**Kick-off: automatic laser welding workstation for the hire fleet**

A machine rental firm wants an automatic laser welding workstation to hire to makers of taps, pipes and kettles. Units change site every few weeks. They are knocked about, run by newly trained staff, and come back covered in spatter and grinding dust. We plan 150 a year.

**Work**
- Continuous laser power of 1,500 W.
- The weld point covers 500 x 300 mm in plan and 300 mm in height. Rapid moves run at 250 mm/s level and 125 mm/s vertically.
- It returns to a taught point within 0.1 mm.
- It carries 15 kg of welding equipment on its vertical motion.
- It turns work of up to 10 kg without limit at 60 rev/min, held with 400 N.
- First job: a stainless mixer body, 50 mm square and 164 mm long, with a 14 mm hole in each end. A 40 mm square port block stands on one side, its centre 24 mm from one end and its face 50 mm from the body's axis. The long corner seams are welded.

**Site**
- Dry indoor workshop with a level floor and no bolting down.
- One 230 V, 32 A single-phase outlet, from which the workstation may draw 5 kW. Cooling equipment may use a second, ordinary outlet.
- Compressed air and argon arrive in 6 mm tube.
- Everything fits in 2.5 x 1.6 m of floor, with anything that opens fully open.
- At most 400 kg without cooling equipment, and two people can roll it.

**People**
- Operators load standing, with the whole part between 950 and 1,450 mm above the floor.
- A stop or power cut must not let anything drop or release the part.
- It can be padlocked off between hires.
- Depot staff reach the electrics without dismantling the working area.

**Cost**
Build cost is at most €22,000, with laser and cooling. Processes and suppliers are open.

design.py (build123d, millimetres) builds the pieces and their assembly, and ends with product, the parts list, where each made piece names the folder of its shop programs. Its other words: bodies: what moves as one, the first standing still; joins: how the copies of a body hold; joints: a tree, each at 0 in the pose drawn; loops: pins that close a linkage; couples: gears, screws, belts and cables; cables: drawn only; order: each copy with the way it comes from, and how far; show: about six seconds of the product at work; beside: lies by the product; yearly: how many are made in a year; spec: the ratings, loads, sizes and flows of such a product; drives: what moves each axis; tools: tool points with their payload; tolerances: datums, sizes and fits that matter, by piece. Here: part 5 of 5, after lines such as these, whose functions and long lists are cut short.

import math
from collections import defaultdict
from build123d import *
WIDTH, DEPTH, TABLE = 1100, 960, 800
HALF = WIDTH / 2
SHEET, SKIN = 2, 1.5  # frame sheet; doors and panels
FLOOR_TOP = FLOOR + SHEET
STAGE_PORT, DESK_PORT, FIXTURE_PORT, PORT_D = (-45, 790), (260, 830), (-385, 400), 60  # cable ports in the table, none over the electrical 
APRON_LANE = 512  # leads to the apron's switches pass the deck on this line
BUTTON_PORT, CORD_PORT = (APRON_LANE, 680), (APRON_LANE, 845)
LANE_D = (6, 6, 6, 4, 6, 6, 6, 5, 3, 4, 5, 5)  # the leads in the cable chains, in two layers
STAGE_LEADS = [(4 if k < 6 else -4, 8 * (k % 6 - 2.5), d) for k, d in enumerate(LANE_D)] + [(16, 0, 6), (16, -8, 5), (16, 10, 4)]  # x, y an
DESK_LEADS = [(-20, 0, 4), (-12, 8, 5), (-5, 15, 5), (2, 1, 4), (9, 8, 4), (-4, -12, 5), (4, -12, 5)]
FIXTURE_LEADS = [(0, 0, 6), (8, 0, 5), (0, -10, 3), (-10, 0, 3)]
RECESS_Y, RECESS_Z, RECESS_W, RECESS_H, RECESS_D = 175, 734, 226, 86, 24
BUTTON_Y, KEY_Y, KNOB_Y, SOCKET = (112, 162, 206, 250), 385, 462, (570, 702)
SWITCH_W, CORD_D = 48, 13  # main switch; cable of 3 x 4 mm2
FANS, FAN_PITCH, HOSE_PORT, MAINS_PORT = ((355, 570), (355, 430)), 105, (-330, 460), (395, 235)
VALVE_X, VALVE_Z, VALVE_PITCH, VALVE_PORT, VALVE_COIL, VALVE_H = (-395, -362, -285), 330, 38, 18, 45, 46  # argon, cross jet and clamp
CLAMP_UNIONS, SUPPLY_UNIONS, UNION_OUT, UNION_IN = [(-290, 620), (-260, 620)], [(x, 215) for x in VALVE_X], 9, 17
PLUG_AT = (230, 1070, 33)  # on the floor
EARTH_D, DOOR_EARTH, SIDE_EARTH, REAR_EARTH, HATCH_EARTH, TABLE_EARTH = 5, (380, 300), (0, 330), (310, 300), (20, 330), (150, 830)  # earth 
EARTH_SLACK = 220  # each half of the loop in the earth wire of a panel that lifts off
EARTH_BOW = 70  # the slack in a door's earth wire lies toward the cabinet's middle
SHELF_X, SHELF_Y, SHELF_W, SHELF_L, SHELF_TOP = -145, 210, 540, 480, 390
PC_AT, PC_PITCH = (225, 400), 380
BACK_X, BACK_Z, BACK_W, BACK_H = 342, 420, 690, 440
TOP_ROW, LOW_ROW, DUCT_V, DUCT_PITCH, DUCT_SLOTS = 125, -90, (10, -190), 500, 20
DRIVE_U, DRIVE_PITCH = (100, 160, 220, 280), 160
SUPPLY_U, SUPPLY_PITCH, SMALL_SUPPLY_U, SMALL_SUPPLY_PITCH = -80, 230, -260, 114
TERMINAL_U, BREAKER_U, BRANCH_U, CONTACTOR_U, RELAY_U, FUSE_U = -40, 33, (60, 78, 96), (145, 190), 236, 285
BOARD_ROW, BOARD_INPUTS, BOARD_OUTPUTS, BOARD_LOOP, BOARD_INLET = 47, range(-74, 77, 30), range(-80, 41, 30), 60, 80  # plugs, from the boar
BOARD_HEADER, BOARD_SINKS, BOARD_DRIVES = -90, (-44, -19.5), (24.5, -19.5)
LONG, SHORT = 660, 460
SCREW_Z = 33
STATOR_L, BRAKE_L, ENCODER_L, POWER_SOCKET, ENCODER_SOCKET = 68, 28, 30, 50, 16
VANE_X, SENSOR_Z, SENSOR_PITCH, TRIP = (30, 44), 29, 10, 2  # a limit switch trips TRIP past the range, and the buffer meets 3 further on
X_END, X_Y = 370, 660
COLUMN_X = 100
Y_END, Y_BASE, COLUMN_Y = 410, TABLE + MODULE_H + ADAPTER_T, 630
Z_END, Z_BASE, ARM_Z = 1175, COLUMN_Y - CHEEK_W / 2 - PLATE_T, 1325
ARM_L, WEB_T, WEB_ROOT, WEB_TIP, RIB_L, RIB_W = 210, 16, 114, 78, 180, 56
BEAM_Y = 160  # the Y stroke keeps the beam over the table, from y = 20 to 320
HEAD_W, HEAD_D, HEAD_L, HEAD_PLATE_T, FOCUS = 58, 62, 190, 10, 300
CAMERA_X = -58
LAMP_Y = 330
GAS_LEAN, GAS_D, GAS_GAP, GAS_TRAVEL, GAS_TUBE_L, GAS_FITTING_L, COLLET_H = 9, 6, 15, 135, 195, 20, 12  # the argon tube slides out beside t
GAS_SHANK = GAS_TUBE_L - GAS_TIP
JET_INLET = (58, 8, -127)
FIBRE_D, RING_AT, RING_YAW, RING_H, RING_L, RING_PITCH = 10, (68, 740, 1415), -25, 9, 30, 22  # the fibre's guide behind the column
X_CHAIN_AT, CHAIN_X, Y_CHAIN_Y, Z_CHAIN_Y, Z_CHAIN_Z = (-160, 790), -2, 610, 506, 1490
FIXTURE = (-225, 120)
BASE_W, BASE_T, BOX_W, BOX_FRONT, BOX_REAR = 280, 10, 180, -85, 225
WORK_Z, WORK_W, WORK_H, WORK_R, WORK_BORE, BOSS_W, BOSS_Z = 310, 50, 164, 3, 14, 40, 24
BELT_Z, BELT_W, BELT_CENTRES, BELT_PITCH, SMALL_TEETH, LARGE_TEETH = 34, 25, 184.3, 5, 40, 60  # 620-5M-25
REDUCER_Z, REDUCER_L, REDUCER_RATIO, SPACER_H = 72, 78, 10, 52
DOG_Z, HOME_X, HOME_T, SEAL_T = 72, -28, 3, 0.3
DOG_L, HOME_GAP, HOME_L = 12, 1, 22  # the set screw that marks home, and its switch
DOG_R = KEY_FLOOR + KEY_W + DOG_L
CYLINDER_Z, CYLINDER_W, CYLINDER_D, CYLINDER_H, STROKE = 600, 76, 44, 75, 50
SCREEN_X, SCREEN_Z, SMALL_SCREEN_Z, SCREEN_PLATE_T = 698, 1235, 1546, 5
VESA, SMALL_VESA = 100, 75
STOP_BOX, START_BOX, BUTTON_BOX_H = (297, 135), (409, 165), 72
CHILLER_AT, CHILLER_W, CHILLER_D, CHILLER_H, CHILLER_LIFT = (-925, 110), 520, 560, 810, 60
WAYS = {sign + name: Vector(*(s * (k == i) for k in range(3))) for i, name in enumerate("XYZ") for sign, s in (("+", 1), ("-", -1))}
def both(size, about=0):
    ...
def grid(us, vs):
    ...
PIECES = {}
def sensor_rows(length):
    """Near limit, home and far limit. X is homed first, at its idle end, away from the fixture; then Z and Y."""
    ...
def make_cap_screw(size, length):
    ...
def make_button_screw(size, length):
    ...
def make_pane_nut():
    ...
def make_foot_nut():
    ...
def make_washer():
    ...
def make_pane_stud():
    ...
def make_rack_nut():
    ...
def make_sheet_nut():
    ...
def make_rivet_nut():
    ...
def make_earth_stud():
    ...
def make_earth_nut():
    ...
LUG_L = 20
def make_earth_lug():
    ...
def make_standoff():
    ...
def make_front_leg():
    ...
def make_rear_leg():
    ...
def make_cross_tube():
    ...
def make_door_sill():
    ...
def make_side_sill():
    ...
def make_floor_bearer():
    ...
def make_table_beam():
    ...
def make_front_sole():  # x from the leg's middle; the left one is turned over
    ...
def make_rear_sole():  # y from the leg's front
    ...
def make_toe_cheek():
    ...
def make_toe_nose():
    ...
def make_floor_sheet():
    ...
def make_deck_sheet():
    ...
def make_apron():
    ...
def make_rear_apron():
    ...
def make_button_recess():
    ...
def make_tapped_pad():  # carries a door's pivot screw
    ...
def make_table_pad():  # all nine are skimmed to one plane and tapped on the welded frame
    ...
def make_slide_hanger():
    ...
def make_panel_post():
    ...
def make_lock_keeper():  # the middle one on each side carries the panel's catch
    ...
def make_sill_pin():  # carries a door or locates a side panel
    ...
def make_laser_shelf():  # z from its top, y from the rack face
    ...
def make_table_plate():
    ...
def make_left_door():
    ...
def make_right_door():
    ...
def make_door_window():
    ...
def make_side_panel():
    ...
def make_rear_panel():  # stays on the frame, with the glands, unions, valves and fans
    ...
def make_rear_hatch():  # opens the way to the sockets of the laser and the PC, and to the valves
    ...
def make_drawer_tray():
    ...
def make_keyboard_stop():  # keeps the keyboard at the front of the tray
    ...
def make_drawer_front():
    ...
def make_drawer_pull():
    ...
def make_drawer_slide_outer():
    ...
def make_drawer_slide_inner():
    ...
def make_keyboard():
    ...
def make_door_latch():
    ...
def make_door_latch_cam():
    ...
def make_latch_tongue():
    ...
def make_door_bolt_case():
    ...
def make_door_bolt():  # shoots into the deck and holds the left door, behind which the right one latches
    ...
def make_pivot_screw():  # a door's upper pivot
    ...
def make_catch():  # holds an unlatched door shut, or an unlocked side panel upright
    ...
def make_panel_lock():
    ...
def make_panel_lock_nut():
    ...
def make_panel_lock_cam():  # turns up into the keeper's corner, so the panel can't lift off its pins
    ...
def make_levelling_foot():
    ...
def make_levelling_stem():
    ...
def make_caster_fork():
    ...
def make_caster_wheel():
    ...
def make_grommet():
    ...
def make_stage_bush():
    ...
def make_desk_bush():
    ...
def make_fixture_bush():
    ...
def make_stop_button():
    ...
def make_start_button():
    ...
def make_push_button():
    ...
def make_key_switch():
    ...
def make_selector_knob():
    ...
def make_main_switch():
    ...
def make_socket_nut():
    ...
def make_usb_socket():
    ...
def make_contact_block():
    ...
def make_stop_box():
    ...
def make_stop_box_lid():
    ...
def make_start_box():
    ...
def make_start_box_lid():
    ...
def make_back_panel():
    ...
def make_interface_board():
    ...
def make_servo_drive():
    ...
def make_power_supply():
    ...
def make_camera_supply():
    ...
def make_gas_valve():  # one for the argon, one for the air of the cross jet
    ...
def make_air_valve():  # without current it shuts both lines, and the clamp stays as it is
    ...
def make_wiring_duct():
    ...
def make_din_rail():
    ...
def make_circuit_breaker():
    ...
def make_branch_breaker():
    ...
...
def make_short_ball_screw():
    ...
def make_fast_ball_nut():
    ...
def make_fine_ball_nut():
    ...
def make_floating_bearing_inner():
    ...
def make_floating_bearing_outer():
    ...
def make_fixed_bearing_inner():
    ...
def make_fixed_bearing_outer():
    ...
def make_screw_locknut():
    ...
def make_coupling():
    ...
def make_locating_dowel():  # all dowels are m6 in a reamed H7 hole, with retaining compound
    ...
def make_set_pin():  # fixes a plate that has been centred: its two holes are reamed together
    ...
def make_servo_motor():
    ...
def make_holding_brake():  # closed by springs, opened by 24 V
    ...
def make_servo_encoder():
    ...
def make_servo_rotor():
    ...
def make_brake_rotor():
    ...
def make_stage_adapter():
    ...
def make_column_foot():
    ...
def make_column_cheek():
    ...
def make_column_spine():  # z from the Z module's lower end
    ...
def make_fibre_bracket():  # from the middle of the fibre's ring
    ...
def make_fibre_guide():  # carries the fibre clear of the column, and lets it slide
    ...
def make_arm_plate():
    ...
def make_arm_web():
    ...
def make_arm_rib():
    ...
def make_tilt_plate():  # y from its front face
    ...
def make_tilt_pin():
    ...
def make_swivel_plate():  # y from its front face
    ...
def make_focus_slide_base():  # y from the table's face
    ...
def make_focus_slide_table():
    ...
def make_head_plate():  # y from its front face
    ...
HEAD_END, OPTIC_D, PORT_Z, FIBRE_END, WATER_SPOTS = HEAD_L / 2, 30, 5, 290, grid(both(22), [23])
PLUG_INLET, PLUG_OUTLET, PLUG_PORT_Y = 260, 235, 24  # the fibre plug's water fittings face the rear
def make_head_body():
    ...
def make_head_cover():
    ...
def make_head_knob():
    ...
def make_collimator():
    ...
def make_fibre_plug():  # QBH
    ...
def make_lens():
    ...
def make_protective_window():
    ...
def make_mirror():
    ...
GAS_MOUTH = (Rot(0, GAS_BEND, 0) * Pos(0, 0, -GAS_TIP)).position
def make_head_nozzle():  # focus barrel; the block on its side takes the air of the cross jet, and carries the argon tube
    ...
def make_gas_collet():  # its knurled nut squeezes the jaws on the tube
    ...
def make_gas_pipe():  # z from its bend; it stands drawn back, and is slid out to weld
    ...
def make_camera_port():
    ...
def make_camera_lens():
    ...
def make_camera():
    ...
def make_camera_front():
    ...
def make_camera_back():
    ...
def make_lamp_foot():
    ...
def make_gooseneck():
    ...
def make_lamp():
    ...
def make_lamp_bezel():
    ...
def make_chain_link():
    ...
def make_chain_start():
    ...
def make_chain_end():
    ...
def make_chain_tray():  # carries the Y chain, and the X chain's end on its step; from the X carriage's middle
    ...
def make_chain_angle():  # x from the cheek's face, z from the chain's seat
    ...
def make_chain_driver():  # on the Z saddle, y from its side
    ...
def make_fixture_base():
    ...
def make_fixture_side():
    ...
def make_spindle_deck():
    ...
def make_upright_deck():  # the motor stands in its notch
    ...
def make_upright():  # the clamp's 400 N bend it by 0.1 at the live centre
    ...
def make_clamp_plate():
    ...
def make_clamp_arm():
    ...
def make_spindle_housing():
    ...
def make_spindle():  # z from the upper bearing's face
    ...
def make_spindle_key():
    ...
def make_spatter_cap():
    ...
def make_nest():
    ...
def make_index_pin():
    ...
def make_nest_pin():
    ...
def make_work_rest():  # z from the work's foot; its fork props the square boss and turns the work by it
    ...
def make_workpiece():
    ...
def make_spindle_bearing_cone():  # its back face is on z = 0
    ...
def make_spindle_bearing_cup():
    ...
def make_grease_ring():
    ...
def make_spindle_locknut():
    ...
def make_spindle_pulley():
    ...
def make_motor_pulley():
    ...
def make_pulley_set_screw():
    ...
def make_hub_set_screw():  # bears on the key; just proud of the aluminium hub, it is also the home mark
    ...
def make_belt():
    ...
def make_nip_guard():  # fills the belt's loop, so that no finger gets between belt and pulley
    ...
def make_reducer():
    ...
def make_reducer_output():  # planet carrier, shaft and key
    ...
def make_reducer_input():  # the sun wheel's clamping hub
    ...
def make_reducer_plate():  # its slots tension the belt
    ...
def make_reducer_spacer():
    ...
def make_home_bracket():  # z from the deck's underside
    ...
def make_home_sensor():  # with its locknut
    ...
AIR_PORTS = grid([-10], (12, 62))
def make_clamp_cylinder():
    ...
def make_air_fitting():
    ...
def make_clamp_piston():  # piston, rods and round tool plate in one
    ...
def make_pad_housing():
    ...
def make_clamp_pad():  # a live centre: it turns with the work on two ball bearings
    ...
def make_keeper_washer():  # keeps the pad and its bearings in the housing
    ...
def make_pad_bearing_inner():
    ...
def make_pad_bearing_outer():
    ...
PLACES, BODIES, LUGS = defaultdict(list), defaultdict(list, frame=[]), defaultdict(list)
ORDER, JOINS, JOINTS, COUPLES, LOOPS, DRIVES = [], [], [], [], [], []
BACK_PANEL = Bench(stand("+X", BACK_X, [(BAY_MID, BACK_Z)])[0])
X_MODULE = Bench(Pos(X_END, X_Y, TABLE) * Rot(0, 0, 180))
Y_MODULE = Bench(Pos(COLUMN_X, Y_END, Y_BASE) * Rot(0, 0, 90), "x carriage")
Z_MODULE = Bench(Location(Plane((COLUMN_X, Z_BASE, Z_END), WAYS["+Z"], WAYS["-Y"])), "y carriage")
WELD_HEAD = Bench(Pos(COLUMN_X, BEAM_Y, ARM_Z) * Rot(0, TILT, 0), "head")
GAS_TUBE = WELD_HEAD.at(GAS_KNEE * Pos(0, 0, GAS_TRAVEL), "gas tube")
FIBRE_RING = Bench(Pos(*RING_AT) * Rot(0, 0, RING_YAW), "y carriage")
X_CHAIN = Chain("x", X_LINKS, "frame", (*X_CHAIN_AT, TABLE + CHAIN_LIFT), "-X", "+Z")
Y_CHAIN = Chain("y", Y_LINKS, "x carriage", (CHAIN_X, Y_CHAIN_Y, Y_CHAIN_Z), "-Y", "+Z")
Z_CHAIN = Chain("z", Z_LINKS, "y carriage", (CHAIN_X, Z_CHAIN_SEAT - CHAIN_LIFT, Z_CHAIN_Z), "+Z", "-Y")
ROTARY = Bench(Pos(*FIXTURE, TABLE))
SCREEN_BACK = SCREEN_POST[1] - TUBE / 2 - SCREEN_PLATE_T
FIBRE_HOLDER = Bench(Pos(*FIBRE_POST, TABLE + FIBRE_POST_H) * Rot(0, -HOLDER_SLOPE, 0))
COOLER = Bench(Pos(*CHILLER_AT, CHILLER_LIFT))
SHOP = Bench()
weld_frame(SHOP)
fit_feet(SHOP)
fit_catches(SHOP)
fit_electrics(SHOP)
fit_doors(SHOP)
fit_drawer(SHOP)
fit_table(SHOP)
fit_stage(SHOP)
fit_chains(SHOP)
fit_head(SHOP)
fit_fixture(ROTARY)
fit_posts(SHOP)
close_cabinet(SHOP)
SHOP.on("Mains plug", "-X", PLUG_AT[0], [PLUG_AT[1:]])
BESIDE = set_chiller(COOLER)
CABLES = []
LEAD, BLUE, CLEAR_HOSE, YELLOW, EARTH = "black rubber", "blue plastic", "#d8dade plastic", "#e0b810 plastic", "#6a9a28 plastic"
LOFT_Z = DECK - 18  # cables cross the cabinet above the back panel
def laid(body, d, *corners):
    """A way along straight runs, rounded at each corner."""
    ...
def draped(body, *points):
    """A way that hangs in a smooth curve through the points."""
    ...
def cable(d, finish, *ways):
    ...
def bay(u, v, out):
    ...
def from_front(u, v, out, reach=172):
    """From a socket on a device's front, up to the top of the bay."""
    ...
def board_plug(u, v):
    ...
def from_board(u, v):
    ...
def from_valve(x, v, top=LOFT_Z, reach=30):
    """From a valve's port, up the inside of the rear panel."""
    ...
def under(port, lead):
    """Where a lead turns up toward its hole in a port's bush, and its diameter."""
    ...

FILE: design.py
def to_stage(start, lane, chains):
    """From the cabinet through the table and that many chains, in one of twelve lanes."""
    across, inward = 6.1 * (lane % 6 - 2.5), 3.6 if lane < 6 else -3.6
    x_lane, y_lane, z_lane = X_CHAIN.lane(-across, inward), Y_CHAIN.lane(across, -inward), Z_CHAIN.lane(-across, inward)
    (port, d), top, side = under(STAGE_PORT, STAGE_LEADS[lane]), x_lane[-1][1], CHAIN_X + across
    way = laid("frame", d, *start, port, (port.X, port.Y, x_lane[0][1].Z), x_lane[0][1] + (20, 0, 0), x_lane[0][1]) + x_lane
    if chains > 1:
        way += laid("x carriage", d, top, (side, top.Y, top.Z), (side, Y_CHAIN_Y + 70, y_lane[0][1].Z), y_lane[0][1]) + y_lane
    if chains > 2:
        out, rise = y_lane[-1][1], Y_CHAIN_Y + 66 - inward
        way += laid("y carriage", d, out, (side, rise, out.Z), (side, rise, Z_END), z_lane[0][1] - (0, 0, 50), z_lane[0][1]) + z_lane
    return way


def stage_cable(start, lane, chains, onward):
    """onward gives the corners from the last chain's mouth to the cable's end."""
    way = to_stage(start, lane, chains)
    body, mouth, heading = way[-1]
    cable(LANE_D[lane], LEAD, way, laid(body, LANE_D[lane], mouth, mouth + Vector(*heading) * 40, *onward))


def wire_axes():
    for k, socket in enumerate((POWER_SOCKET, STATOR_L + ENCODER_SOCKET)):  # power and brake; encoder
        x_drive, y_drive, z_drive, rotary_drive = [from_front(u - 10 + 20 * k, TOP_ROW - 35, 140) for u in DRIVE_U]
        plug, (port, d) = X_MODULE.point(LONG + socket, -42, SCREW_Z), under(STAGE_PORT, STAGE_LEADS[12 + k])
        cable(d, LEAD, laid("frame", d, *x_drive, port, (port.X, port.Y, plug.Z + 8), (port.X - 46, X_Y + 92 + 7 * k, plug.Z), (plug.X, X_Y + 92 + 7 * k, plug.Z), plug))
        plug = Y_MODULE.point(SHORT + socket, 42, SCREW_Z)
        stage_cable(y_drive, 5 + 6 * k, 1, [plug - (60, 0, 0), plug])
        plug = Z_MODULE.point(SHORT + socket + BRAKE_L * k, 0, SCREW_Z - 42)
        stage_cable(z_drive, 4 + 6 * k, 2, [(COLUMN_X - 10 * k, COLUMN_Y + 70, Z_END), plug + (0, 30 + 10 * k, -120), plug + (0, 30 + 10 * k, 0), plug])
        plug, (port, d) = ROTARY.point(0, BELT_CENTRES + 42, REDUCER_Z + REDUCER_L + socket), under(FIXTURE_PORT, FIXTURE_LEADS[k])
        cable(d, LEAD, laid("frame", d, *rotary_drive, port, (port.X, port.Y, TABLE + 120), plug + (-70, 26, 0), plug + (0, 26, 0), plug))
    inputs = [from_board(u, BOARD_ROW) for u in BOARD_INPUTS]
    switches = [[module.point(row, -SIDE - 5, SENSOR_Z - 6) for row in sensor_rows(length)] for module, length in ((X_MODULE, LONG), (Y_MODULE, SHORT), (Z_MODULE, SHORT))]
    for module, row in zip((X_MODULE, Y_MODULE, Z_MODULE), switches):
        along, down = Vector(*module.way("+X")) * 4, Vector(*module.way("-Z")) * 16
        for a, b in zip(row, row[1:]):
            cable(3, LEAD, laid(module.body, 3, a + along, a + along + down, b - along + down, b - along))
    first, (port, d) = switches[0][0] + (4, 0, 0), under(STAGE_PORT, STAGE_LEADS[14])
    cable(d, LEAD, laid("frame", d, *inputs[0], port, (port.X, port.Y, TABLE + 16), first + (0, 40, -18), first - (0, 0, 18), first))
    last = switches[1][2] + (0, 4, 0)
    stage_cable(inputs[1], 3, 1, [(CHAIN_X - 3, last.Y, Y_BASE - 12), (last.X, last.Y, Y_BASE - 12), last])
    first = switches[2][0] - (0, 0, 4)
    stage_cable(inputs[2], 9, 2, [(COLUMN_X + 30, COLUMN_Y + 62, Z_END - 70), (COLUMN_X + 30, Z_BASE + 4, Z_END - 12), (first.X, Z_BASE + 4, Z_END - 12), (first.X, Z_BASE + 4, first.Z), first])
    home, (port, d) = ROTARY.point(-DOG_R - HOME_GAP - HOME_L, 0, DOG_Z), under(FIXTURE_PORT, FIXTURE_LEADS[2])
    cable(d, LEAD, laid("frame", d, *inputs[3], port, (port.X, port.Y, TABLE + 30), ROTARY.point(-72, BOX_REAR + 20, 30), ROTARY.point(-72, 0, DOG_Z), home))


def lay_fibre(hose_in):
    """From the source to the post, where it is tied, through the ring on the column, and in a free arch to the head. The span's sag feeds X, Y, Z and the tilt, at R110 or more."""
    holder, plug, mouths = FIBRE_HOLDER.point, WELD_HEAD.point(0, 0, FIBRE_END), [FIBRE_RING.point(x, 0, 0) for x in both(RING_L / 2)]
    rise = [(-440, 1140, 500), (-630, 1120, 680), (-685, 1040, 860), (-692, 1020, 1000), (-734, 990, 1180), (-749, 960, 1378), (-700, 930, 1550)]
    span = [(-369, 943, 1700), (-278, 1003, 1619), (-270, 1097, 1460), (-275, 1069, 1324), (-245, 971, 1251), (-178, 861, 1265), (-68, 785, 1376)]
    arch = [(191, 676, 1423), (260, 598, 1486), (287, 514, 1574), (296, 418, 1653), (311, 301, 1691), (308, 199, 1648)]
    slack = draped("frame", holder(20, 0, 7), *span)[1:5] + draped(FIBRE_RING.body, *span, mouths[0])[4:-1]
    cable(FIBRE_D, YELLOW, laid("frame", FIBRE_D, (hose_in.X, SHELF_Y + SHELF_L, hose_in.Z), hose_in + (0, 10, 0)), draped("frame", hose_in, *rise, holder(-120, 0, 7))[1:-1],
          laid("frame", FIBRE_D, holder(-120, 0, 7), holder(20, 0, 7)), slack, laid(FIBRE_RING.body, FIBRE_D, *mouths),
          draped("head", mouths[1], *arch, plug)[1:-1], [["head", plug, Vector(*WELD_HEAD.way("-Z"))]])


def wire_head():
    head, hose_in = WELD_HEAD.point, Vector(HOSE_PORT[0], DEPTH, HOSE_PORT[1])
    tails = [COOLER.point(x, CHILLER_D + 25, 420) for x in range(60, 181, 40)]

    def from_chiller(k, offset):
        through = hose_in + offset
        return [tails[k], (tails[k].X, DEPTH + 50 + 14 * k, tails[k].Z), through + (0, 50 + 14 * k, 0), through - (0, 90, 0)]

    def over_arm(finish, start, lane, *corners, end=()):
        way, d = to_stage(start, lane, 3), LANE_D[lane]
        mouth = way[-1][1]
        cable(d, finish, way, laid("z carriage", d, mouth, mouth - (0, 0, 28), mouth - (0, 60, 28)), laid("head", d, *corners), end)

    # The optics' water runs through the fibre plug, then through the head's body, and back
    (out_x, y), (in_x, _) = WATER_SPOTS
    outlet, inlet = [head(x, y, HEAD_END + 12) for x in (out_x, in_x)]
    over_arm(LEAD, from_chiller(0, (-5, 0, 17)), 1, head(out_x - 50, 170, 110), head(out_x - 30, 75, 205), head(out_x, y, 205), outlet)
    over_arm(LEAD, from_chiller(1, (5, 0, 17)), 2, head(-40, 190, 130), head(-20, 150, PLUG_INLET + 20), head(0, 70, PLUG_INLET), head(0, PLUG_PORT_Y, PLUG_INLET))
    cable(6, LEAD, laid("head", 6, head(0, PLUG_PORT_Y, PLUG_OUTLET), head(0, 62, PLUG_OUTLET), head(in_x, y, 145), inlet))
    for k in (2, 3):
        *start, inside = from_chiller(k, (28 * k - 70, 0, -10))
        cable(12, BLUE, laid("frame", 12, *start, (inside.X, SHELF_Y + SHELF_L, inside.Z)))
    argon, air = [from_valve(x, VALVE_PORT) for x in VALVE_X[:2]]
    fitting = [GAS_TUBE.body, GAS_TUBE.point(0, 0, GAS_SHANK + GAS_FITTING_L), GAS_TUBE.way("-Z")]
    over_arm(CLEAR_HOSE, argon, 0, head(-30, 180, 95), head(50, 140, 135), head(72, 70, 135), end=[fitting])  # its bow straightens as the tube slides out
    x, y, z = JET_INLET
    over_arm(CLEAR_HOSE, air, 6, head(-20, 170, 85), head(42, 140, 85), head(42, 22, 60), head(42, 22, -50), head(x + 24, y, -80), head(x + 24, y, z), head(x, y, z))
    twelve_volts = [from_front(SMALL_SUPPLY_U + u, TOP_ROW + 33, 30, 60) for u in (-30, -10, 10, -24)]
    over_arm(LEAD, twelve_volts[0], 7, head(-90, 200, 130), head(CAMERA_X, 60, 232), head(CAMERA_X, 0, 232), head(CAMERA_X, 0, 206))
    socket = Vector(COLUMN_X - 7.5, LAMP_Y, ARM_Z + WEB_TIP / 2 + 7)
    stage_cable(twelve_volts[1], 8, 3, [socket + (-70, 90, -40), socket - (30, 0, 0), socket])
    alarm, through = COOLER.point(0, CHILLER_D, 440), hose_in + (0, 0, -20)  # loss of flow locks the laser
    cable(4, LEAD, laid("frame", 4, alarm, (alarm.X, DEPTH + 30, alarm.Z), through + (0, 30, 0), (through.X, SHELF_Y + SHELF_L, through.Z)))
    lay_fibre(hose_in)
    return twelve_volts[2:]


def wire_table(small_screen):
    for k, ((y, z), (union_x, union_z)) in enumerate(zip(AIR_PORTS, CLAMP_UNIONS)):
        fitting, union = ROTARY.point(CYLINDER_W / 2 + 22, y, CYLINDER_Z + z), Vector(union_x, DEPTH + SHEET + UNION_OUT, union_z)
        sag = [union + (0, 60, 70), (-290 + 10 * k, 1020, 930), (-330 + 7 * k, 930, 1128), (-250 + 12 * k, 600, 1282 + 25 * k), (-118, 332, 1352 + 52 * k), (-128, 214, 1441 + 8 * k)]
        cable(6, LEAD, [["frame", union, WAYS["+Y"]]], draped("frame", union, *sag, fitting)[1:-1], [["frame", fitting, WAYS["-X"]]])
    earth, *screens, stop, start = [under(DESK_PORT, lead) for lead in DESK_LEADS]
    lug, (port, d) = Vector(TABLE_EARTH[0] + LUG_L, TABLE_EARTH[1], TABLE + 2.6), earth
    cable(d, EARTH, laid("frame", d, *from_front(TERMINAL_U + 20, LOW_ROW, 50, 120), port, (port.X, port.Y, TABLE + 18), (port.X - 28, port.Y, TABLE + 18), lug + (14, 0, 0), lug))
    reed, (port, d) = ROTARY.point(-9, -35, CYLINDER_Z + 58), under(FIXTURE_PORT, FIXTURE_LEADS[3])
    cable(d, LEAD, laid("frame", d, *from_board(BOARD_INPUTS[3] + 4, BOARD_ROW), port, (port.X, port.Y, TABLE + 220), ROTARY.point(-72, 160, 300), ROTARY.point(-72, 160, 658), reed - (45, 0, 0), reed))
    computer = [Vector(PC_AT[0] + x, PC_AT[1] + 180, FLOOR_TOP + 270) for x in (-40, -20, 0)]
    picture = [computer[0], computer[0] + (0, 60, 0), (computer[0].X, computer[0].Y + 60, LOFT_Z)]
    for k, (source, (port, d)) in enumerate(zip((picture, from_front(TERMINAL_U - 28, LOW_ROW, 50, 110), *small_screen), screens)):
        plug = Vector(SCREEN_X - 36 + 7 * k, SCREEN_BACK - 12, SCREEN_Z - VESA / 2 - 15)
        hang = draped("frame", (360, port.Y, TABLE + 36), (440, 830 - 8 * k, 842), (490, 830 - 10 * k, 838 + 6 * k), (545, 850, 868), (640 + 7 * k, 866, 950), (plug.X, plug.Y, 1065), plug)
        if k > 1:  # 12 V and the camera's video, which is coupled on beside their supply
            hand = 2 * k - 5
            top, aside = Vector(SCREEN_X + hand * 70, SCREEN_BACK - SMALL_SCREEN_D + 24, SMALL_SCREEN_Z - 60), SCREEN_X + hand * 76
            hang = hang[:-1] + laid("frame", d, (aside, plug.Y, 1160), (aside, plug.Y, 1310), (SCREEN_X - 30 + hand * 42, plug.Y, 1400), top + (0, 24, -30), top + (0, 24, 0), top)
        cable(d, LEAD, laid("frame", d, *source, port, (port.X, port.Y, TABLE + 36), (320, port.Y, TABLE + 36)), hang)
    buttons = [from_board(BOARD_INPUTS[4] + 4 * k, BOARD_ROW) for k in range(3)]
    for k, ((x, y), length, source, (port, d)) in enumerate(((STOP_BOX, 70, from_front(RELAY_U + 14, LOW_ROW + 12, 112, 160), stop), (START_BOX, 130, buttons[0], start))):
        z = TABLE + BUTTON_BOX_H / 2 - 22
        cable(d, LEAD, laid("frame", d, *source, port, (port.X, port.Y, TABLE + 30), (340 + 8 * k, 790, TABLE + 26), (440 + 8 * k, 730, TABLE + 3), (440 + 8 * k, 400, TABLE + 3),
                            (x, y + length / 2 + 50, z), (x, y, z), (x, y, z + 24)))
    relay = [[bay(RELAY_U - 16, LOW_ROW + 16 - 8 * k, out) for out in (180, 112)] for k in range(3)]
    ends = [relay[0], relay[1], buttons[2][::-1], buttons[1][::-1], relay[2], [computer[1] + (0, 40, 200), computer[1] + (0, 40, 0), computer[1]]]  # stop, reset, hold, clamp, key, USB
    backs = [Vector(HALF - RECESS_D - 30, y, RECESS_Z) for y in BUTTON_Y] + [Vector(HALF - 30, KEY_Y, RECESS_Z), Vector(HALF - 12, *SOCKET)]
    for k, (contact, end) in enumerate(zip(backs, ends)):
        y, z = BUTTON_PORT[1] + 4 * k - 10, 710 + 3 * k
        cable(3, LEAD, laid("frame", 3, contact, (481, contact.Y, contact.Z), (481, 630, z), (APRON_LANE, y, z), (APRON_LANE, y, LOFT_Z - 6), *end))
    return computer[2]


ABOVE, BELOW = LOW_ROW + 41, LOW_ROW - 41  # the terminals of the devices on the rail
LASER_REAR = Vector(SHELF_X + 150, SHELF_Y + SHELF_L, SHELF_TOP + 40)
DRIVE_LEAD, CONTROL_LEAD = 7, 6  # 3 x 1 and 3 x 0.75 mm2


def ducted(d, finish, a, b, out):
    """From one terminal to another by the nearest duct, that far out from the back panel."""
    ends = [bay(*end) if len(end) == 3 else bay(*end, out) for end in (a, b)]
    slots = [bay(DUCT_SLOTS * round(end[0] / DUCT_SLOTS), DUCT_V[a[1] < LOW_ROW], out) for end in (a, b)]
    cable(d, finish, laid("frame", 0.8 * d, ends[0], *slots, ends[1]))


def patched(d, finish, a, b, out):
    """From one socket to another, in front of the devices."""
    cable(d, finish, laid("frame", d, bay(*a), bay(*a[:2], out), bay(*b[:2], out), bay(*b)))


def wire_mains(power):
    gland, high = Vector(MAINS_PORT[0], DEPTH, MAINS_PORT[1]), RECESS_Z + 12
    front, rear = [Vector(APRON_LANE, y, high) for y in both(SWITCH_W / 2, KNOB_Y)]
    cable(CORD_D, LEAD, laid("frame", CORD_D, PLUG_AT, (gland.X - 40, PLUG_AT[1], PLUG_AT[2]), gland + (0, 100, 0), (gland.X, CORD_PORT[1], gland.Z), (*CORD_PORT, gland.Z), (*CORD_PORT, high), rear))
    cable(CORD_D, LEAD, laid("frame", CORD_D, front, front - (0, 44, 0), (front.X, front.Y - 44, LOFT_Z - 60), bay(BREAKER_U, TOP_ROW, 47), bay(BREAKER_U, ABOVE, 47)))
    laser, control, drives = BRANCH_U
    cable(CORD_D, LEAD, laid("frame", CORD_D, bay(laser, ABOVE, 47), bay(laser, LOFT_Z - BACK_Z, 47), (LASER_REAR.X, LASER_REAR.Y + 110, LOFT_Z), LASER_REAR + (0, 110, 0), LASER_REAR))
    first, second = CONTACTOR_U
    ducted(DRIVE_LEAD, LEAD, (drives + 4, ABOVE), (first + 15, ABOVE), 26)
    ducted(DRIVE_LEAD, LEAD, (first - 5, BELOW), (second + 10, BELOW), 24)
    inlets = [(second - 10, ABOVE), *grid(reversed(DRIVE_U), [TOP_ROW - 73])]
    for a, b, out in zip(inlets, inlets[1:], (26, 10, 18, 10)):
        ducted(DRIVE_LEAD, LEAD, a, b, out)
    ducted(CONTROL_LEAD, LEAD, (control + 2, ABOVE), (TERMINAL_U, LOW_ROW + 30), 26)
    ducted(CONTROL_LEAD, LEAD, (TERMINAL_U - 20, LOW_ROW + 30), (SUPPLY_U + 80, TOP_ROW - 57.5), 12)
    ducted(CONTROL_LEAD, LEAD, (TERMINAL_U - 40, LOW_ROW + 30), (SMALL_SUPPLY_U + 20, TOP_ROW - 49.5), 19)
    cable(CONTROL_LEAD, LEAD, laid("frame", CONTROL_LEAD, *from_front(TERMINAL_U - 12, LOW_ROW, 50, 100), (power.X, power.Y + 70, LOFT_Z), power + (0, 70, 0), power))
    patched(5, EARTH, (BREAKER_U, ABOVE - 4, 54), (TERMINAL_U + 36, LOW_ROW, 50), 80)  # the feed's earth core runs on to its terminal
    frame, panel = LUGS["back panel"]
    cable(4, EARTH, laid("frame", 4, bay(TERMINAL_U, LOW_ROW - 30, 8), panel.point(0, 0, 0)))
    cable(5, EARTH, laid("frame", 5, bay(TERMINAL_U, LOW_ROW - 30, 28), bay(TERMINAL_U, frame.point(0, 0, 0).Z - BACK_Z, 28), frame.point(0, 0, 0)))
    for name, bow in (("left door", (-EARTH_BOW, 25, 45)), ("right door", (EARTH_BOW, 25, 45)), ("rear panel", (0, 20, 20))):
        frame, panel = LUGS[name]
        cable(4, EARTH, [["frame", frame.point(0, 0, 0), frame.way("+Y")], ["frame", frame.point(*bow), WAYS["+Z"]], [panel.body, panel.point(0, 0, 0), panel.way("-Y")]])
    for frame, panel in (LUGS[name] for name in ("left side", "right side", "rear hatch")):
        start, end, loop = frame.point(0, 0, 0), panel.point(0, 0, 0), Vector(*frame.way("+Y")) * EARTH_SLACK
        foot = panel.point(0, end.Z - start.Z, 40)
        cable(4, EARTH, laid("frame", 4, start, start + loop, foot + loop, foot, panel.point(0, 30, 0), end))

def wire_controls(card):
    ducted(4, BLUE, (SUPPLY_U + 60, TOP_ROW - 57.5, 26), (FUSE_U + 15, LOW_ROW + 30, 28), 35)
    ducted(4, BLUE, (FUSE_U - 5, LOW_ROW - 30), (RELAY_U + 4, BELOW), 22)
    ducted(4, BLUE, (FUSE_U + 15, LOW_ROW - 30), board_plug(BOARD_INLET, -BOARD_ROW), 12)
    ducted(4, BLUE, (RELAY_U + 4, BELOW), board_plug(BOARD_LOOP, -BOARD_ROW), 17)
    for u, out in ((CONTACTOR_U[0] + 15, 36), (CONTACTOR_U[1] - 10, 31)):  # coil and mirror contact
        ducted(4, BLUE, (RELAY_U - 16, BELOW), (u, BELOW), out)
    state, sockets = board_plug(BOARD_INPUTS[5], BOARD_ROW), [[(u - 10, TOP_ROW + v, 140) for v in (6, 13)] for u in reversed(DRIVE_U)]
    patched(3, BLUE, (RELAY_U - 8, LOW_ROW - 16, 112), state, 130)
    patched(5, BLUE, (RELAY_U + 18, LOW_ROW, 112), sockets[0][1], 158)  # the drives' interlock: enable, alarm and ready contacts, and Z's brake output
    for k, (a, b) in enumerate(zip(sockets, sockets[1:])):
        patched(5, BLUE, a[k % 2], b[k % 2], 158)
    patched(4, BLUE, sockets[-1][1], board_plug(*BOARD_DRIVES), 158)
    patched(3, BLUE, sockets[-1][1], state, 152)
    patched(3, BLUE, board_plug(BOARD_OUTPUTS[4], -BOARD_ROW), (DRIVE_U[2] - 10, TOP_ROW - 47, 140), 160)  # on to the brake by two cores of Z's power cable
    coils = zip((0, 0, 1, 2), (*VALVE_X, VALVE_X[2]), (VALVE_COIL, VALVE_COIL, VALVE_COIL, -VALVE_COIL))
    for k, (output, x, v) in enumerate(coils):
        coil, y = Vector(x + 8, DEPTH - 30, VALVE_Z + v), DEPTH - 50 - 4 * k
        cable(3, BLUE, laid("frame", 3, *from_board(BOARD_OUTPUTS[output], -BOARD_ROW), (coil.X, y, LOFT_Z), (coil.X, y, coil.Z), coil))
    for x, start in ((40, from_board(BOARD_OUTPUTS[3], -BOARD_ROW)), (55, from_front(RELAY_U + 14, LOW_ROW + 19, 112, 150))):  # the laser's enable; its two interlock loops
        socket = LASER_REAR + (x, 0, 0)
        cable(5, LEAD, laid("frame", 5, *start, (socket.X, socket.Y + 30, LOFT_Z), socket + (0, 30, 0), socket))
    signal = card - (20, 0, 30)  # modulation and 0 to 10 V for the laser
    cable(6, "grey plastic", laid("frame", 6, signal, signal + (0, 170, 0), LASER_REAR + (20, 60, 0), LASER_REAR + (20, 0, 0)))
    for k, start in enumerate([from_front(u + 10, TOP_ROW + 20, 140, 162) for u in DRIVE_U] + [from_board(BOARD_HEADER, 0), from_board(*BOARD_SINKS)]):
        plug = card + (12 * k, 0, 0)
        cable(5, "grey plastic", laid("frame", 5, *start, (plug.X, plug.Y + 40, LOFT_Z), plug + (0, 40, 0), plug))
    for k, (x, z) in enumerate(FANS):
        fan = Vector(x + 54, DEPTH - 25, z - 36)
        cable(3, BLUE, laid("frame", 3, *from_front(FUSE_U + 12 + 8 * k, LOW_ROW, 50, 70)[:2], fan - (0, 30, 0), fan))


def pipe_valves():
    """Argon and compressed air come in under the valves; the clamp's two lines go out above."""
    mouth = DEPTH + SHEET - UNION_IN
    for x, z in SUPPLY_UNIONS:
        cable(6, BLUE, laid("frame", 6, *from_valve(x, -VALVE_PORT, z), (x, mouth, z)))
    for (x, z), v, reach in zip(CLAMP_UNIONS, (VALVE_PORT, 0), (26, 36)):
        cable(6, BLUE, laid("frame", 6, *from_valve(VALVE_X[2], v, reach=reach)[:2], (x, DEPTH - VALVE_H - reach, z), (x, mouth, z)))


wire_axes()
CARD = wire_table(wire_head())
wire_mains(CARD - (0, 0, 220))
wire_controls(CARD)
pipe_valves()


def stage_at(x, y, z):
    return {"x": x, "y": y, "z": z, **X_CHAIN.pose(x, (5, 6)), **Y_CHAIN.pose(y, (4, 6)), **Z_CHAIN.pose(z, (3, 5))}


def glide(start, end, seconds, steps=4):
    """A straight move of the stage, in steps that keep the chains in shape."""
    return [{"move": stage_at(*(a + (b - a) * (k + 1) / steps for a, b in zip(start, end))), "seconds": seconds / steps, "steady": True} for k in range(steps)]


def copies(piece, shape):
    return [place * shape for place in PLACES[piece]]


if __name__ == "__main__":
    assembly = Compound(children=[
        *copies("Door sill", make_door_sill()),  # Door sill
        *copies("Floor bearer", make_floor_bearer()),  # Floor bearer
        *copies("Cross tube", make_cross_tube()),  # Cross tube
        *copies("Front leg", make_front_leg()),  # Front leg
        *copies("Rear leg", make_rear_leg()),  # Rear leg
        *copies("Side sill", make_side_sill()),  # Side sill
        *copies("Front sole", make_front_sole()),  # Front sole
        *copies("Rear sole", make_rear_sole()),  # Rear sole
        *copies("Toe nose", make_toe_nose()),  # Toe nose
        *copies("Toe cheek", make_toe_cheek()),  # Toe cheek
        *copies("Sill pin", make_sill_pin()),  # Sill pin
        *copies("Floor sheet", make_floor_sheet()),  # Floor sheet
        *copies("Laser shelf", make_laser_shelf()),  # Laser shelf
        *copies("Sheet nut", make_sheet_nut()),  # Sheet nut
        *copies("Earth stud", make_earth_stud()),  # Earth stud
        *copies("Rack nut", make_rack_nut()),  # Rack nut
        *copies("Panel post", make_panel_post()),  # Panel post
        *copies("Deck sheet", make_deck_sheet()),  # Deck sheet
        *copies("Lock keeper", make_lock_keeper()),  # Lock keeper
        *copies("Tapped pad", make_tapped_pad()),  # Tapped pad
        *copies("Table beam", make_table_beam()),  # Table beam
        *copies("Slide hanger", make_slide_hanger()),  # Slide hanger
        *copies("Table pad", make_table_pad()),  # Table pad
        *copies("Apron", make_apron()),  # Apron
        *copies("Button recess", make_button_recess()),  # Button recess
        *copies("Rear apron", make_rear_apron()),  # Rear apron
        *copies("Caster fork", make_caster_fork()),  # Caster fork
        *copies("Caster wheel", make_caster_wheel()),  # Caster wheel
        *copies("Levelling foot", make_levelling_foot()),  # Levelling foot
        *copies("Levelling stem", make_levelling_stem()),  # Levelling stem
        *copies("Foot nut", make_foot_nut()),  # Foot nut
        *copies("Earth lug", make_earth_lug()),  # Earth lug
        *copies("Earth nut", make_earth_nut()),  # Earth nut
        *copies("Laser source", make_laser_source()),  # Laser source
        *copies("Laser engine", make_laser_engine()),  # Laser engine
        *copies("Computer", make_computer()),  # Computer
        *copies("Back panel", make_back_panel()),  # Back panel
        *copies("Standoff", make_standoff()),  # Standoff
        *copies("Interface board", make_interface_board()),  # Interface board
        *copies("DIN rail", make_din_rail()),  # DIN rail
        *copies("Terminal row", make_terminal_row()),  # Terminal row
        *copies("Fuse row", make_fuse_row()),  # Fuse row
        *copies("Safety relay", make_safety_relay()),  # Safety relay
        *copies("Contactor", make_contactor()),  # Contactor
        *copies("Circuit breaker", make_circuit_breaker()),  # Circuit breaker
        *copies("Laser breaker", make_branch_breaker()),  # Laser breaker
        *copies("Control breaker", make_branch_breaker()),  # Control breaker
        *copies("Drive breaker", make_branch_breaker()),  # Drive breaker
        *copies("Busbar", make_busbar()),  # Busbar
        *copies("Wiring duct", make_wiring_duct()),  # Wiring duct
        *copies("Servo drive", make_servo_drive()),  # Servo drive
        *copies("Power supply", make_power_supply()),  # Power supply
        *copies("Camera supply", make_camera_supply()),  # Camera supply
        *copies("Gas valve", make_gas_valve()),  # Gas valve
        *copies("Air valve", make_air_valve()),  # Air valve
        *copies("Stop button", make_stop_button()),  # Stop button
        *copies("Contact block", make_contact_block()),  # Contact block
        *copies("Green button", make_push_button()),  # Green button
        *copies("Red button", make_push_button()),  # Red button
        *copies("Key switch", make_key_switch()),  # Key switch
        *copies("Selector knob", make_selector_knob()),  # Selector knob
        *copies("Main switch", make_main_switch()),  # Main switch
        *copies("USB socket", make_usb_socket()),  # USB socket
        *copies("Socket nut", make_socket_nut()),  # Socket nut
        *copies("Door catch", make_catch()),  # Door catch
        *copies("Panel catch", make_catch()),  # Panel catch
        *copies("Left door", make_left_door()),  # Left door
        *copies("Pane stud", make_pane_stud()),  # Pane stud
        *copies("Door window", make_door_window()),  # Door window
        *copies("Pane nut", make_pane_nut()),  # Pane nut
        *copies("Pivot screw", make_pivot_screw()),  # Pivot screw
        *copies("Door bolt case", make_door_bolt_case()),  # Door bolt case
        *copies("Door bolt", make_door_bolt()),  # Door bolt
        *copies("Right door", make_right_door()),  # Right door
        *copies("Door latch", make_door_latch()),  # Door latch
        *copies("Door latch cam", make_door_latch_cam()),  # Door latch cam
        *copies("Latch tongue", make_latch_tongue()),  # Latch tongue
        *copies("Drawer slide outer", make_drawer_slide_outer()),  # Drawer slide outer
        *copies("Drawer slide inner", make_drawer_slide_inner()),  # Drawer slide inner
        *copies("Drawer tray", make_drawer_tray()),  # Drawer tray
        *copies("Drawer front", make_drawer_front()),  # Drawer front
        *copies("Keyboard stop", make_keyboard_stop()),  # Keyboard stop
        *copies("Drawer pull", make_drawer_pull()),  # Drawer pull
        *copies("Keyboard", make_keyboard()),  # Keyboard
        *copies("Grommet", make_grommet()),  # Grommet
        *copies("Table plate", make_table_plate()),  # Table plate
        *copies("Stage bush", make_stage_bush()),  # Stage bush
        *copies("Desk bush", make_desk_bush()),  # Desk bush
        *copies("Fixture bush", make_fixture_bush()),  # Fixture bush
        *copies("Long base", make_long_base()),  # Long base
        *copies("Dowel", make_locating_dowel()),  # Dowel
        *copies("Set pin", make_set_pin()),  # Set pin
        *copies("Long rail", make_long_rail()),  # Long rail
        *copies("Guide block", make_guide_block()),  # Guide block
        *copies("X ball screw", make_long_ball_screw()),  # X ball screw
        *copies("Ball nut 1610", make_fast_ball_nut()),  # Ball nut 1610
        *copies("Nut bracket", make_nut_bracket()),  # Nut bracket
        *copies("Bearing block", make_bearing_block()),  # Bearing block
        *copies("Fixed bearing inner", make_fixed_bearing_inner()),  # Fixed bearing inner
        *copies("Fixed bearing outer", make_fixed_bearing_outer()),  # Fixed bearing outer
        *copies("Screw locknut", make_screw_locknut()),  # Screw locknut
        *copies("Bearing retainer", make_bearing_retainer()),  # Bearing retainer
        *copies("Coupling", make_coupling()),  # Coupling
        *copies("Floating bearing inner", make_floating_bearing_inner()),  # Floating bearing inner
        *copies("Floating bearing outer", make_floating_bearing_outer()),  # Floating bearing outer
        *copies("Idle plate", make_idle_plate()),  # Idle plate
        *copies("Bearing cap", make_bearing_cap()),  # Bearing cap
        *copies("Buffer", make_buffer()),  # Buffer
        *copies("Motor plate", make_motor_plate()),  # Motor plate
        *copies("Servo motor", make_servo_motor()),  # Servo motor
        *copies("Servo rotor", make_servo_rotor()),  # Servo rotor
        *copies("Servo encoder", make_servo_encoder()),  # Servo encoder
        *copies("Saddle", make_saddle()),  # Saddle
        *copies("Limit sensor", make_limit_sensor()),  # Limit sensor
        *copies("Sensor vane", make_sensor_vane()),  # Sensor vane
        *copies("Long cover", make_long_cover()),  # Long cover
        *copies("Stage adapter", make_stage_adapter()),  # Stage adapter
        *copies("Chain tray", make_chain_tray()),  # Chain tray
        *copies("Short base", make_short_base()),  # Short base
        *copies("Short rail", make_short_rail()),  # Short rail
        *copies("Y ball screw", make_short_ball_screw()),  # Y ball screw
        *copies("Short cover", make_short_cover()),  # Short cover
        *copies("Column foot", make_column_foot()),  # Column foot
        *copies("Column cheek", make_column_cheek()),  # Column cheek
        *copies("Column spine", make_column_spine()),  # Column spine
        *copies("Z ball screw", make_short_ball_screw()),  # Z ball screw
        *copies("Ball nut 1605", make_fine_ball_nut()),  # Ball nut 1605
        *copies("Lower plate", make_idle_plate()),  # Lower plate
        *copies("Brake motor", make_servo_motor()),  # Brake motor
        *copies("Brake rotor", make_brake_rotor()),  # Brake rotor
        *copies("Brake motor encoder", make_servo_encoder()),  # Brake motor encoder
        *copies("Holding brake", make_holding_brake()),  # Holding brake
        *copies("Fibre bracket", make_fibre_bracket()),  # Fibre bracket
        *copies("Fibre guide", make_fibre_guide()),  # Fibre guide
        *copies("Chain angle", make_chain_angle()),  # Chain angle
        *copies("Chain driver", make_chain_driver()),  # Chain driver
        *copies("Chain start", make_chain_start()),  # Chain start
        *copies("Chain end", make_chain_end()),  # Chain end
        *copies("Chain link", make_chain_link()),  # Chain link
        *copies("Arm plate", make_arm_plate()),  # Arm plate
        *copies("Arm web", make_arm_web()),  # Arm web
        *copies("Arm rib", make_arm_rib()),  # Arm rib
        *copies("Tilt plate", make_tilt_plate()),  # Tilt plate
        *copies("Tilt pin", make_tilt_pin()),  # Tilt pin
        *copies("Focus slide base", make_focus_slide_base()),  # Focus slide base
        *copies("Focus slide table", make_focus_slide_table()),  # Focus slide table
        *copies("Swivel plate", make_swivel_plate()),  # Swivel plate
        *copies("Head plate", make_head_plate()),  # Head plate
        *copies("Head body", make_head_body()),  # Head body
        *copies("Head cover", make_head_cover()),  # Head cover
        *copies("Head knob", make_head_knob()),  # Head knob
        *copies("Collimator", make_collimator()),  # Collimator
        *copies("Fibre plug", make_fibre_plug()),  # Fibre plug
        *copies("Head nozzle", make_head_nozzle()),  # Head nozzle
        *copies("Gas collet", make_gas_collet()),  # Gas collet
        *copies("Gas pipe", make_gas_pipe()),  # Gas pipe
        *copies("Camera port", make_camera_port()),  # Camera port
        *copies("Lens", make_lens()),  # Lens
        *copies("Protective window", make_protective_window()),  # Protective window
        *copies("Mirror", make_mirror()),  # Mirror
        *copies("Camera lens", make_camera_lens()),  # Camera lens
        *copies("Camera front", make_camera_front()),  # Camera front
        *copies("Camera", make_camera()),  # Camera
        *copies("Camera back", make_camera_back()),  # Camera back
        *copies("Washer", make_washer()),  # Washer
        *copies("Lamp foot", make_lamp_foot()),  # Lamp foot
        *copies("Gooseneck", make_gooseneck()),  # Gooseneck
        *copies("Lamp", make_lamp()),  # Lamp
        *copies("Lamp bezel", make_lamp_bezel()),  # Lamp bezel
        *copies("Fixture base", make_fixture_base()),  # Fixture base
        *copies("Fixture side", make_fixture_side()),  # Fixture side
        *copies("Nip guard", make_nip_guard()),  # Nip guard
        *copies("Reducer input", make_reducer_input()),  # Reducer input
        *copies("Reducer output", make_reducer_output()),  # Reducer output
        *copies("Reducer", make_reducer()),  # Reducer
        *copies("Reducer plate", make_reducer_plate()),  # Reducer plate
        *copies("Motor pulley", make_motor_pulley()),  # Motor pulley
        *copies("Pulley set screw", make_pulley_set_screw()),  # Pulley set screw
        *copies("Reducer spacer", make_reducer_spacer()),  # Reducer spacer
        *copies("Spindle deck", make_spindle_deck()),  # Spindle deck
        *copies("Home bracket", make_home_bracket()),  # Home bracket
        *copies("Spindle housing", make_spindle_housing()),  # Spindle housing
        *copies("Spindle bearing cup", make_spindle_bearing_cup()),  # Spindle bearing cup
        *copies("Spindle bearing cone", make_spindle_bearing_cone()),  # Spindle bearing cone
        *copies("Grease ring", make_grease_ring()),  # Grease ring
        *copies("Spindle", make_spindle()),  # Spindle
        *copies("Spindle locknut", make_spindle_locknut()),  # Spindle locknut
        *copies("Spindle key", make_spindle_key()),  # Spindle key
        *copies("Spindle pulley", make_spindle_pulley()),  # Spindle pulley
        *copies("Hub set screw", make_hub_set_screw()),  # Hub set screw
        *copies("Home sensor", make_home_sensor()),  # Home sensor
        *copies("Belt", make_belt()),  # Belt
        *copies("Spatter cap", make_spatter_cap()),  # Spatter cap
        *copies("Nest", make_nest()),  # Nest
        *copies("Nest pin", make_nest_pin()),  # Nest pin
        *copies("Index pin", make_index_pin()),  # Index pin
        *copies("Work rest", make_work_rest()),  # Work rest
        *copies("Workpiece", make_workpiece()),  # Workpiece
        *copies("Upright deck", make_upright_deck()),  # Upright deck
        *copies("Upright", make_upright()),  # Upright
        *copies("Clamp plate", make_clamp_plate()),  # Clamp plate
        *copies("Clamp arm", make_clamp_arm()),  # Clamp arm
        *copies("Clamp cylinder", make_clamp_cylinder()),  # Clamp cylinder
        *copies("Clamp piston", make_clamp_piston()),  # Clamp piston
        *copies("Air fitting", make_air_fitting()),  # Air fitting
        *copies("Pad housing", make_pad_housing()),  # Pad housing
        *copies("Pad bearing inner", make_pad_bearing_inner()),  # Pad bearing inner
        *copies("Pad bearing outer", make_pad_bearing_outer()),  # Pad bearing outer
        *copies("Clamp pad", make_clamp_pad()),  # Clamp pad
        *copies("Keeper washer", make_keeper_washer()),  # Keeper washer
        *copies("Post flange", make_post_flange()),  # Post flange
        *copies("Screen post", make_screen_post()),  # Screen post
        *copies("Fibre post", make_fibre_post()),  # Fibre post
        *copies("Screen arm", make_screen_arm()),  # Screen arm
        *copies("Screen plate", make_screen_plate()),  # Screen plate
        *copies("Post plug", make_post_plug()),  # Post plug
        *copies("Arm plug", make_arm_plug()),  # Arm plug
        *copies("Fibre holder", make_fibre_holder()),  # Fibre holder
        *copies("Screen", make_screen()),  # Screen
        *copies("Screen face", make_screen_face()),  # Screen face
        *copies("Small screen", make_small_screen()),  # Small screen
        *copies("Small screen face", make_small_screen_face()),  # Small screen face
        *copies("Stop box", make_stop_box()),  # Stop box
        *copies("Stop box lid", make_stop_box_lid()),  # Stop box lid
        *copies("Start box", make_start_box()),  # Start box
        *copies("Start box lid", make_start_box_lid()),  # Start box lid
        *copies("Start button", make_start_button()),  # Start button
        *copies("Rear panel", make_rear_panel()),  # Rear panel
        *copies("Rear hatch", make_rear_hatch()),  # Rear hatch
        *copies("Fan", make_fan()),  # Fan
        *copies("Mains gland", make_mains_gland()),  # Mains gland
        *copies("Gland nut", make_gland_nut()),  # Gland nut
        *copies("Hose union", make_hose_union()),  # Hose union
        *copies("Union nut", make_union_nut()),  # Union nut
        *copies("Rivet nut", make_rivet_nut()),  # Rivet nut
        *copies("Side panel", make_side_panel()),  # Side panel
        *copies("Panel lock", make_panel_lock()),  # Panel lock
        *copies("Panel lock nut", make_panel_lock_nut()),  # Panel lock nut
        *copies("Panel lock cam", make_panel_lock_cam()),  # Panel lock cam
        *copies("Mains plug", make_mains_plug()),  # Mains plug
        *copies("Chiller case", make_chiller_case()),  # Chiller case
        *copies("Chiller fascia", make_chiller_fascia()),  # Chiller fascia
        *copies("Chiller bezel", make_chiller_bezel()),  # Chiller bezel
        *copies("Chiller display", make_chiller_display()),  # Chiller display
        *copies("Chiller compressor", make_chiller_compressor()),  # Chiller compressor
        *copies("Chiller condenser", make_chiller_condenser()),  # Chiller condenser
        *copies("Chiller tank", make_chiller_tank()),  # Chiller tank
        *copies("Chiller latch", make_chiller_latch()),  # Chiller latch
        *copies("Chiller caster", make_chiller_caster()),  # Chiller caster
        *copies("Button screw M3x6", make_button_screw(3, 6)),  # Button screw M3x6
        *copies("Button screw M3x8", make_button_screw(3, 8)),  # Button screw M3x8
        *copies("Button screw M4x6", make_button_screw(4, 6)),  # Button screw M4x6
        *copies("Button screw M4x8", make_button_screw(4, 8)),  # Button screw M4x8
        *copies("Button screw M4x10", make_button_screw(4, 10)),  # Button screw M4x10
        *copies("Button screw M4x14", make_button_screw(4, 14)),  # Button screw M4x14
        *copies("Button screw M4x20", make_button_screw(4, 20)),  # Button screw M4x20
        *copies("Button screw M5x8", make_button_screw(5, 8)),  # Button screw M5x8
        *copies("Button screw M5x12", make_button_screw(5, 12)),  # Button screw M5x12
        *copies("Cap screw M3x14", make_cap_screw(3, 14)),  # Cap screw M3x14
        *copies("Cap screw M4x12", make_cap_screw(4, 12)),  # Cap screw M4x12
        *copies("Cap screw M4x16", make_cap_screw(4, 16)),  # Cap screw M4x16
        *copies("Cap screw M4x22", make_cap_screw(4, 22)),  # Cap screw M4x22
        *copies("Cap screw M4x55", make_cap_screw(4, 55)),  # Cap screw M4x55
        *copies("Cap screw M5x16", make_cap_screw(5, 16)),  # Cap screw M5x16
        *copies("Cap screw M5x20", make_cap_screw(5, 20)),  # Cap screw M5x20
        *copies("Cap screw M5x45", make_cap_screw(5, 45)),  # Cap screw M5x45
        *copies("Cap screw M6x10", make_cap_screw(6, 10)),  # Cap screw M6x10
        *copies("Cap screw M6x14", make_cap_screw(6, 14)),  # Cap screw M6x14
        *copies("Cap screw M6x16", make_cap_screw(6, 16)),  # Cap screw M6x16
        *copies("Cap screw M6x20", make_cap_screw(6, 20)),  # Cap screw M6x20
        *copies("Cap screw M6x22", make_cap_screw(6, 22)),  # Cap screw M6x22
        *copies("Cap screw M6x25", make_cap_screw(6, 25)),  # Cap screw M6x25
        *copies("Cap screw M6x60", make_cap_screw(6, 60)),  # Cap screw M6x60
        *copies("Cap screw M6x70", make_cap_screw(6, 70)),  # Cap screw M6x70
        *copies("Cap screw M8x16", make_cap_screw(8, 16)),  # Cap screw M8x16
        *copies("Cap screw M8x25", make_cap_screw(8, 25)),  # Cap screw M8x25
    ])

focus, corner = WELD_HEAD.point(0, 0, -FOCUS), (WORK_W / 2 - WORK_R) * math.sqrt(2) + WORK_R
seam_foot, seam_top = [(round(FIXTURE[0] + corner - focus.X, 1), FIXTURE[1] - BEAM_Y, round(TABLE + WORK_Z + z - focus.Z)) for z in (2, WORK_H - 2)]

product = {
    "name": "Automatic laser welding workstation, a three-axis Cartesian robot with a rotary fixture",
    "yearly": 150,
    "pieces": PIECES,
    "bodies": BODIES,
    "joins": JOINS,
    "joints": JOINTS,  # X, Y and Z have their whole travel; while the fixture is on the table, the controller keeps them out of its room
    "loops": LOOPS,
    "couples": COUPLES,
    "drives": DRIVES,
    "tools": [{"on": "Head nozzle-1", "at": WELD_HEAD.point(0, 0, -144), "payload_kg": 15},  # the Z carriage's rated load, taken at the nozzle
              {"on": "Nest pin-1", "at": ROTARY.point(0, 0, WORK_Z), "payload_kg": 10}],
    # 230 V 32 A, all in 3 x 4 mm2: plug, cord, gland, lockable main switch in the apron, C32 breaker with 30 mA trip, and by the busbar three branches:
    #   C25, 3 x 4 mm2: laser source, 19 A.
    #   C6, 3 x 0.75 mm2, by the terminals: PC and large screen 1 A, both supplies 1 A.
    #   C10, 3 x 1 mm2, by two contactors in series: the four servo drives, 2.3 A each at full power and under 2 A together in welding, when the controller bars rapid moves.
    #   Each cable's earth core runs on to the earth terminals; from these it goes to the back panel, the frame and the table, and from the frame to each door and panel.
    # Drives 1 to 4 (2.8 A, 9 A peak) feed the X, Y, Z and rotary motors by a 6 mm power cable with an earth core and a 5 mm encoder cable each;
    #   the PC's motion card gives them step and direction by the grey cables.
    # 24 V 14.6 A from the power supply, through three fuses of 2 A: safety relay and contactor coils 0.6 A, fans 0.4 A, interface board 1.4 A.
    #   Board relays, fed through a contact of the safety relay: K1 argon and cross jet valves, K2 shuts and K3 opens the clamp, K4 laser enable, K5 Z brake.
    #   The card sinks K1 to K4. K4's contact is fed through the four drives' alarm contacts. Only the Z drive's brake output sinks K5, while its motor has torque.
    #   Board inputs: three switches on each of X, Y and Z, the spindle's home switch, the clamp's reed switches, the start, clamp and hold buttons,
    #   the safety relay's state and the drives' ready contacts. The clamp shuts only while start and clamp are both held; clamp alone opens it.
    # The chiller's flow switch lies in the laser's interlock by a two-core cable; its own mains lead is left out
    # 12 V 4.2 A from the camera supply: camera, small screen and lamp, 1 A.
    # Both stop buttons and the key switch open the safety relay. It takes the drives' enable away, drops both contactors and the board's relays, and opens the laser's
    #   interlock: the axes brake, the beam goes out, and the clamp keeps its air. The card ends the program and clears its outputs.
    #   The reset button works through both contactors' mirror contacts, and starts nothing.
    "cables": CABLES,
    "order": ORDER,
    "beside": BESIDE,
    "tolerances": {"together": [["Long base", "Idle plate"], ["Long base", "Motor plate"], ["Short base", "Idle plate"], ["Short base", "Lower plate"], ["Short base", "Motor plate"],
                                ["Fixture side", "Upright deck"]]},
    "show": [{"move": {"clamp": STROKE, "gas tube": GAS_TRAVEL, **stage_at(90, 90, 0)}, "seconds": 1},
             {"move": {"clamp": 0, **stage_at(0, 0, 0)}, "seconds": 1},
             {"move": {"rotary": 45, "pad": 45}, "seconds": 0.3},
             *glide((0, 0, 0), seam_foot, 0.8),
             *glide(seam_foot, seam_top, 1.6),
             {"move": {"rotary": 225, "pad": 225}, "seconds": 0.8},
             *glide(seam_top, seam_foot, 1.6),
             *glide(seam_foot, (0, -70, 45), 0.8),
             {"move": {"rotary": 360, "pad": 360, "gas tube": 0, **stage_at(0, 0, 0)}, "seconds": 0.8}],
    "spec": {"grams": 325000, "volts": 230, "watts": 5000,
             "flows": [{"of": "argon", "bar": 1, "in": GAS_TUBE.point(0, 0, GAS_SHANK), "out": GAS_TUBE.point(GAS_MOUTH * 0.7), "bore": 3}]},
}
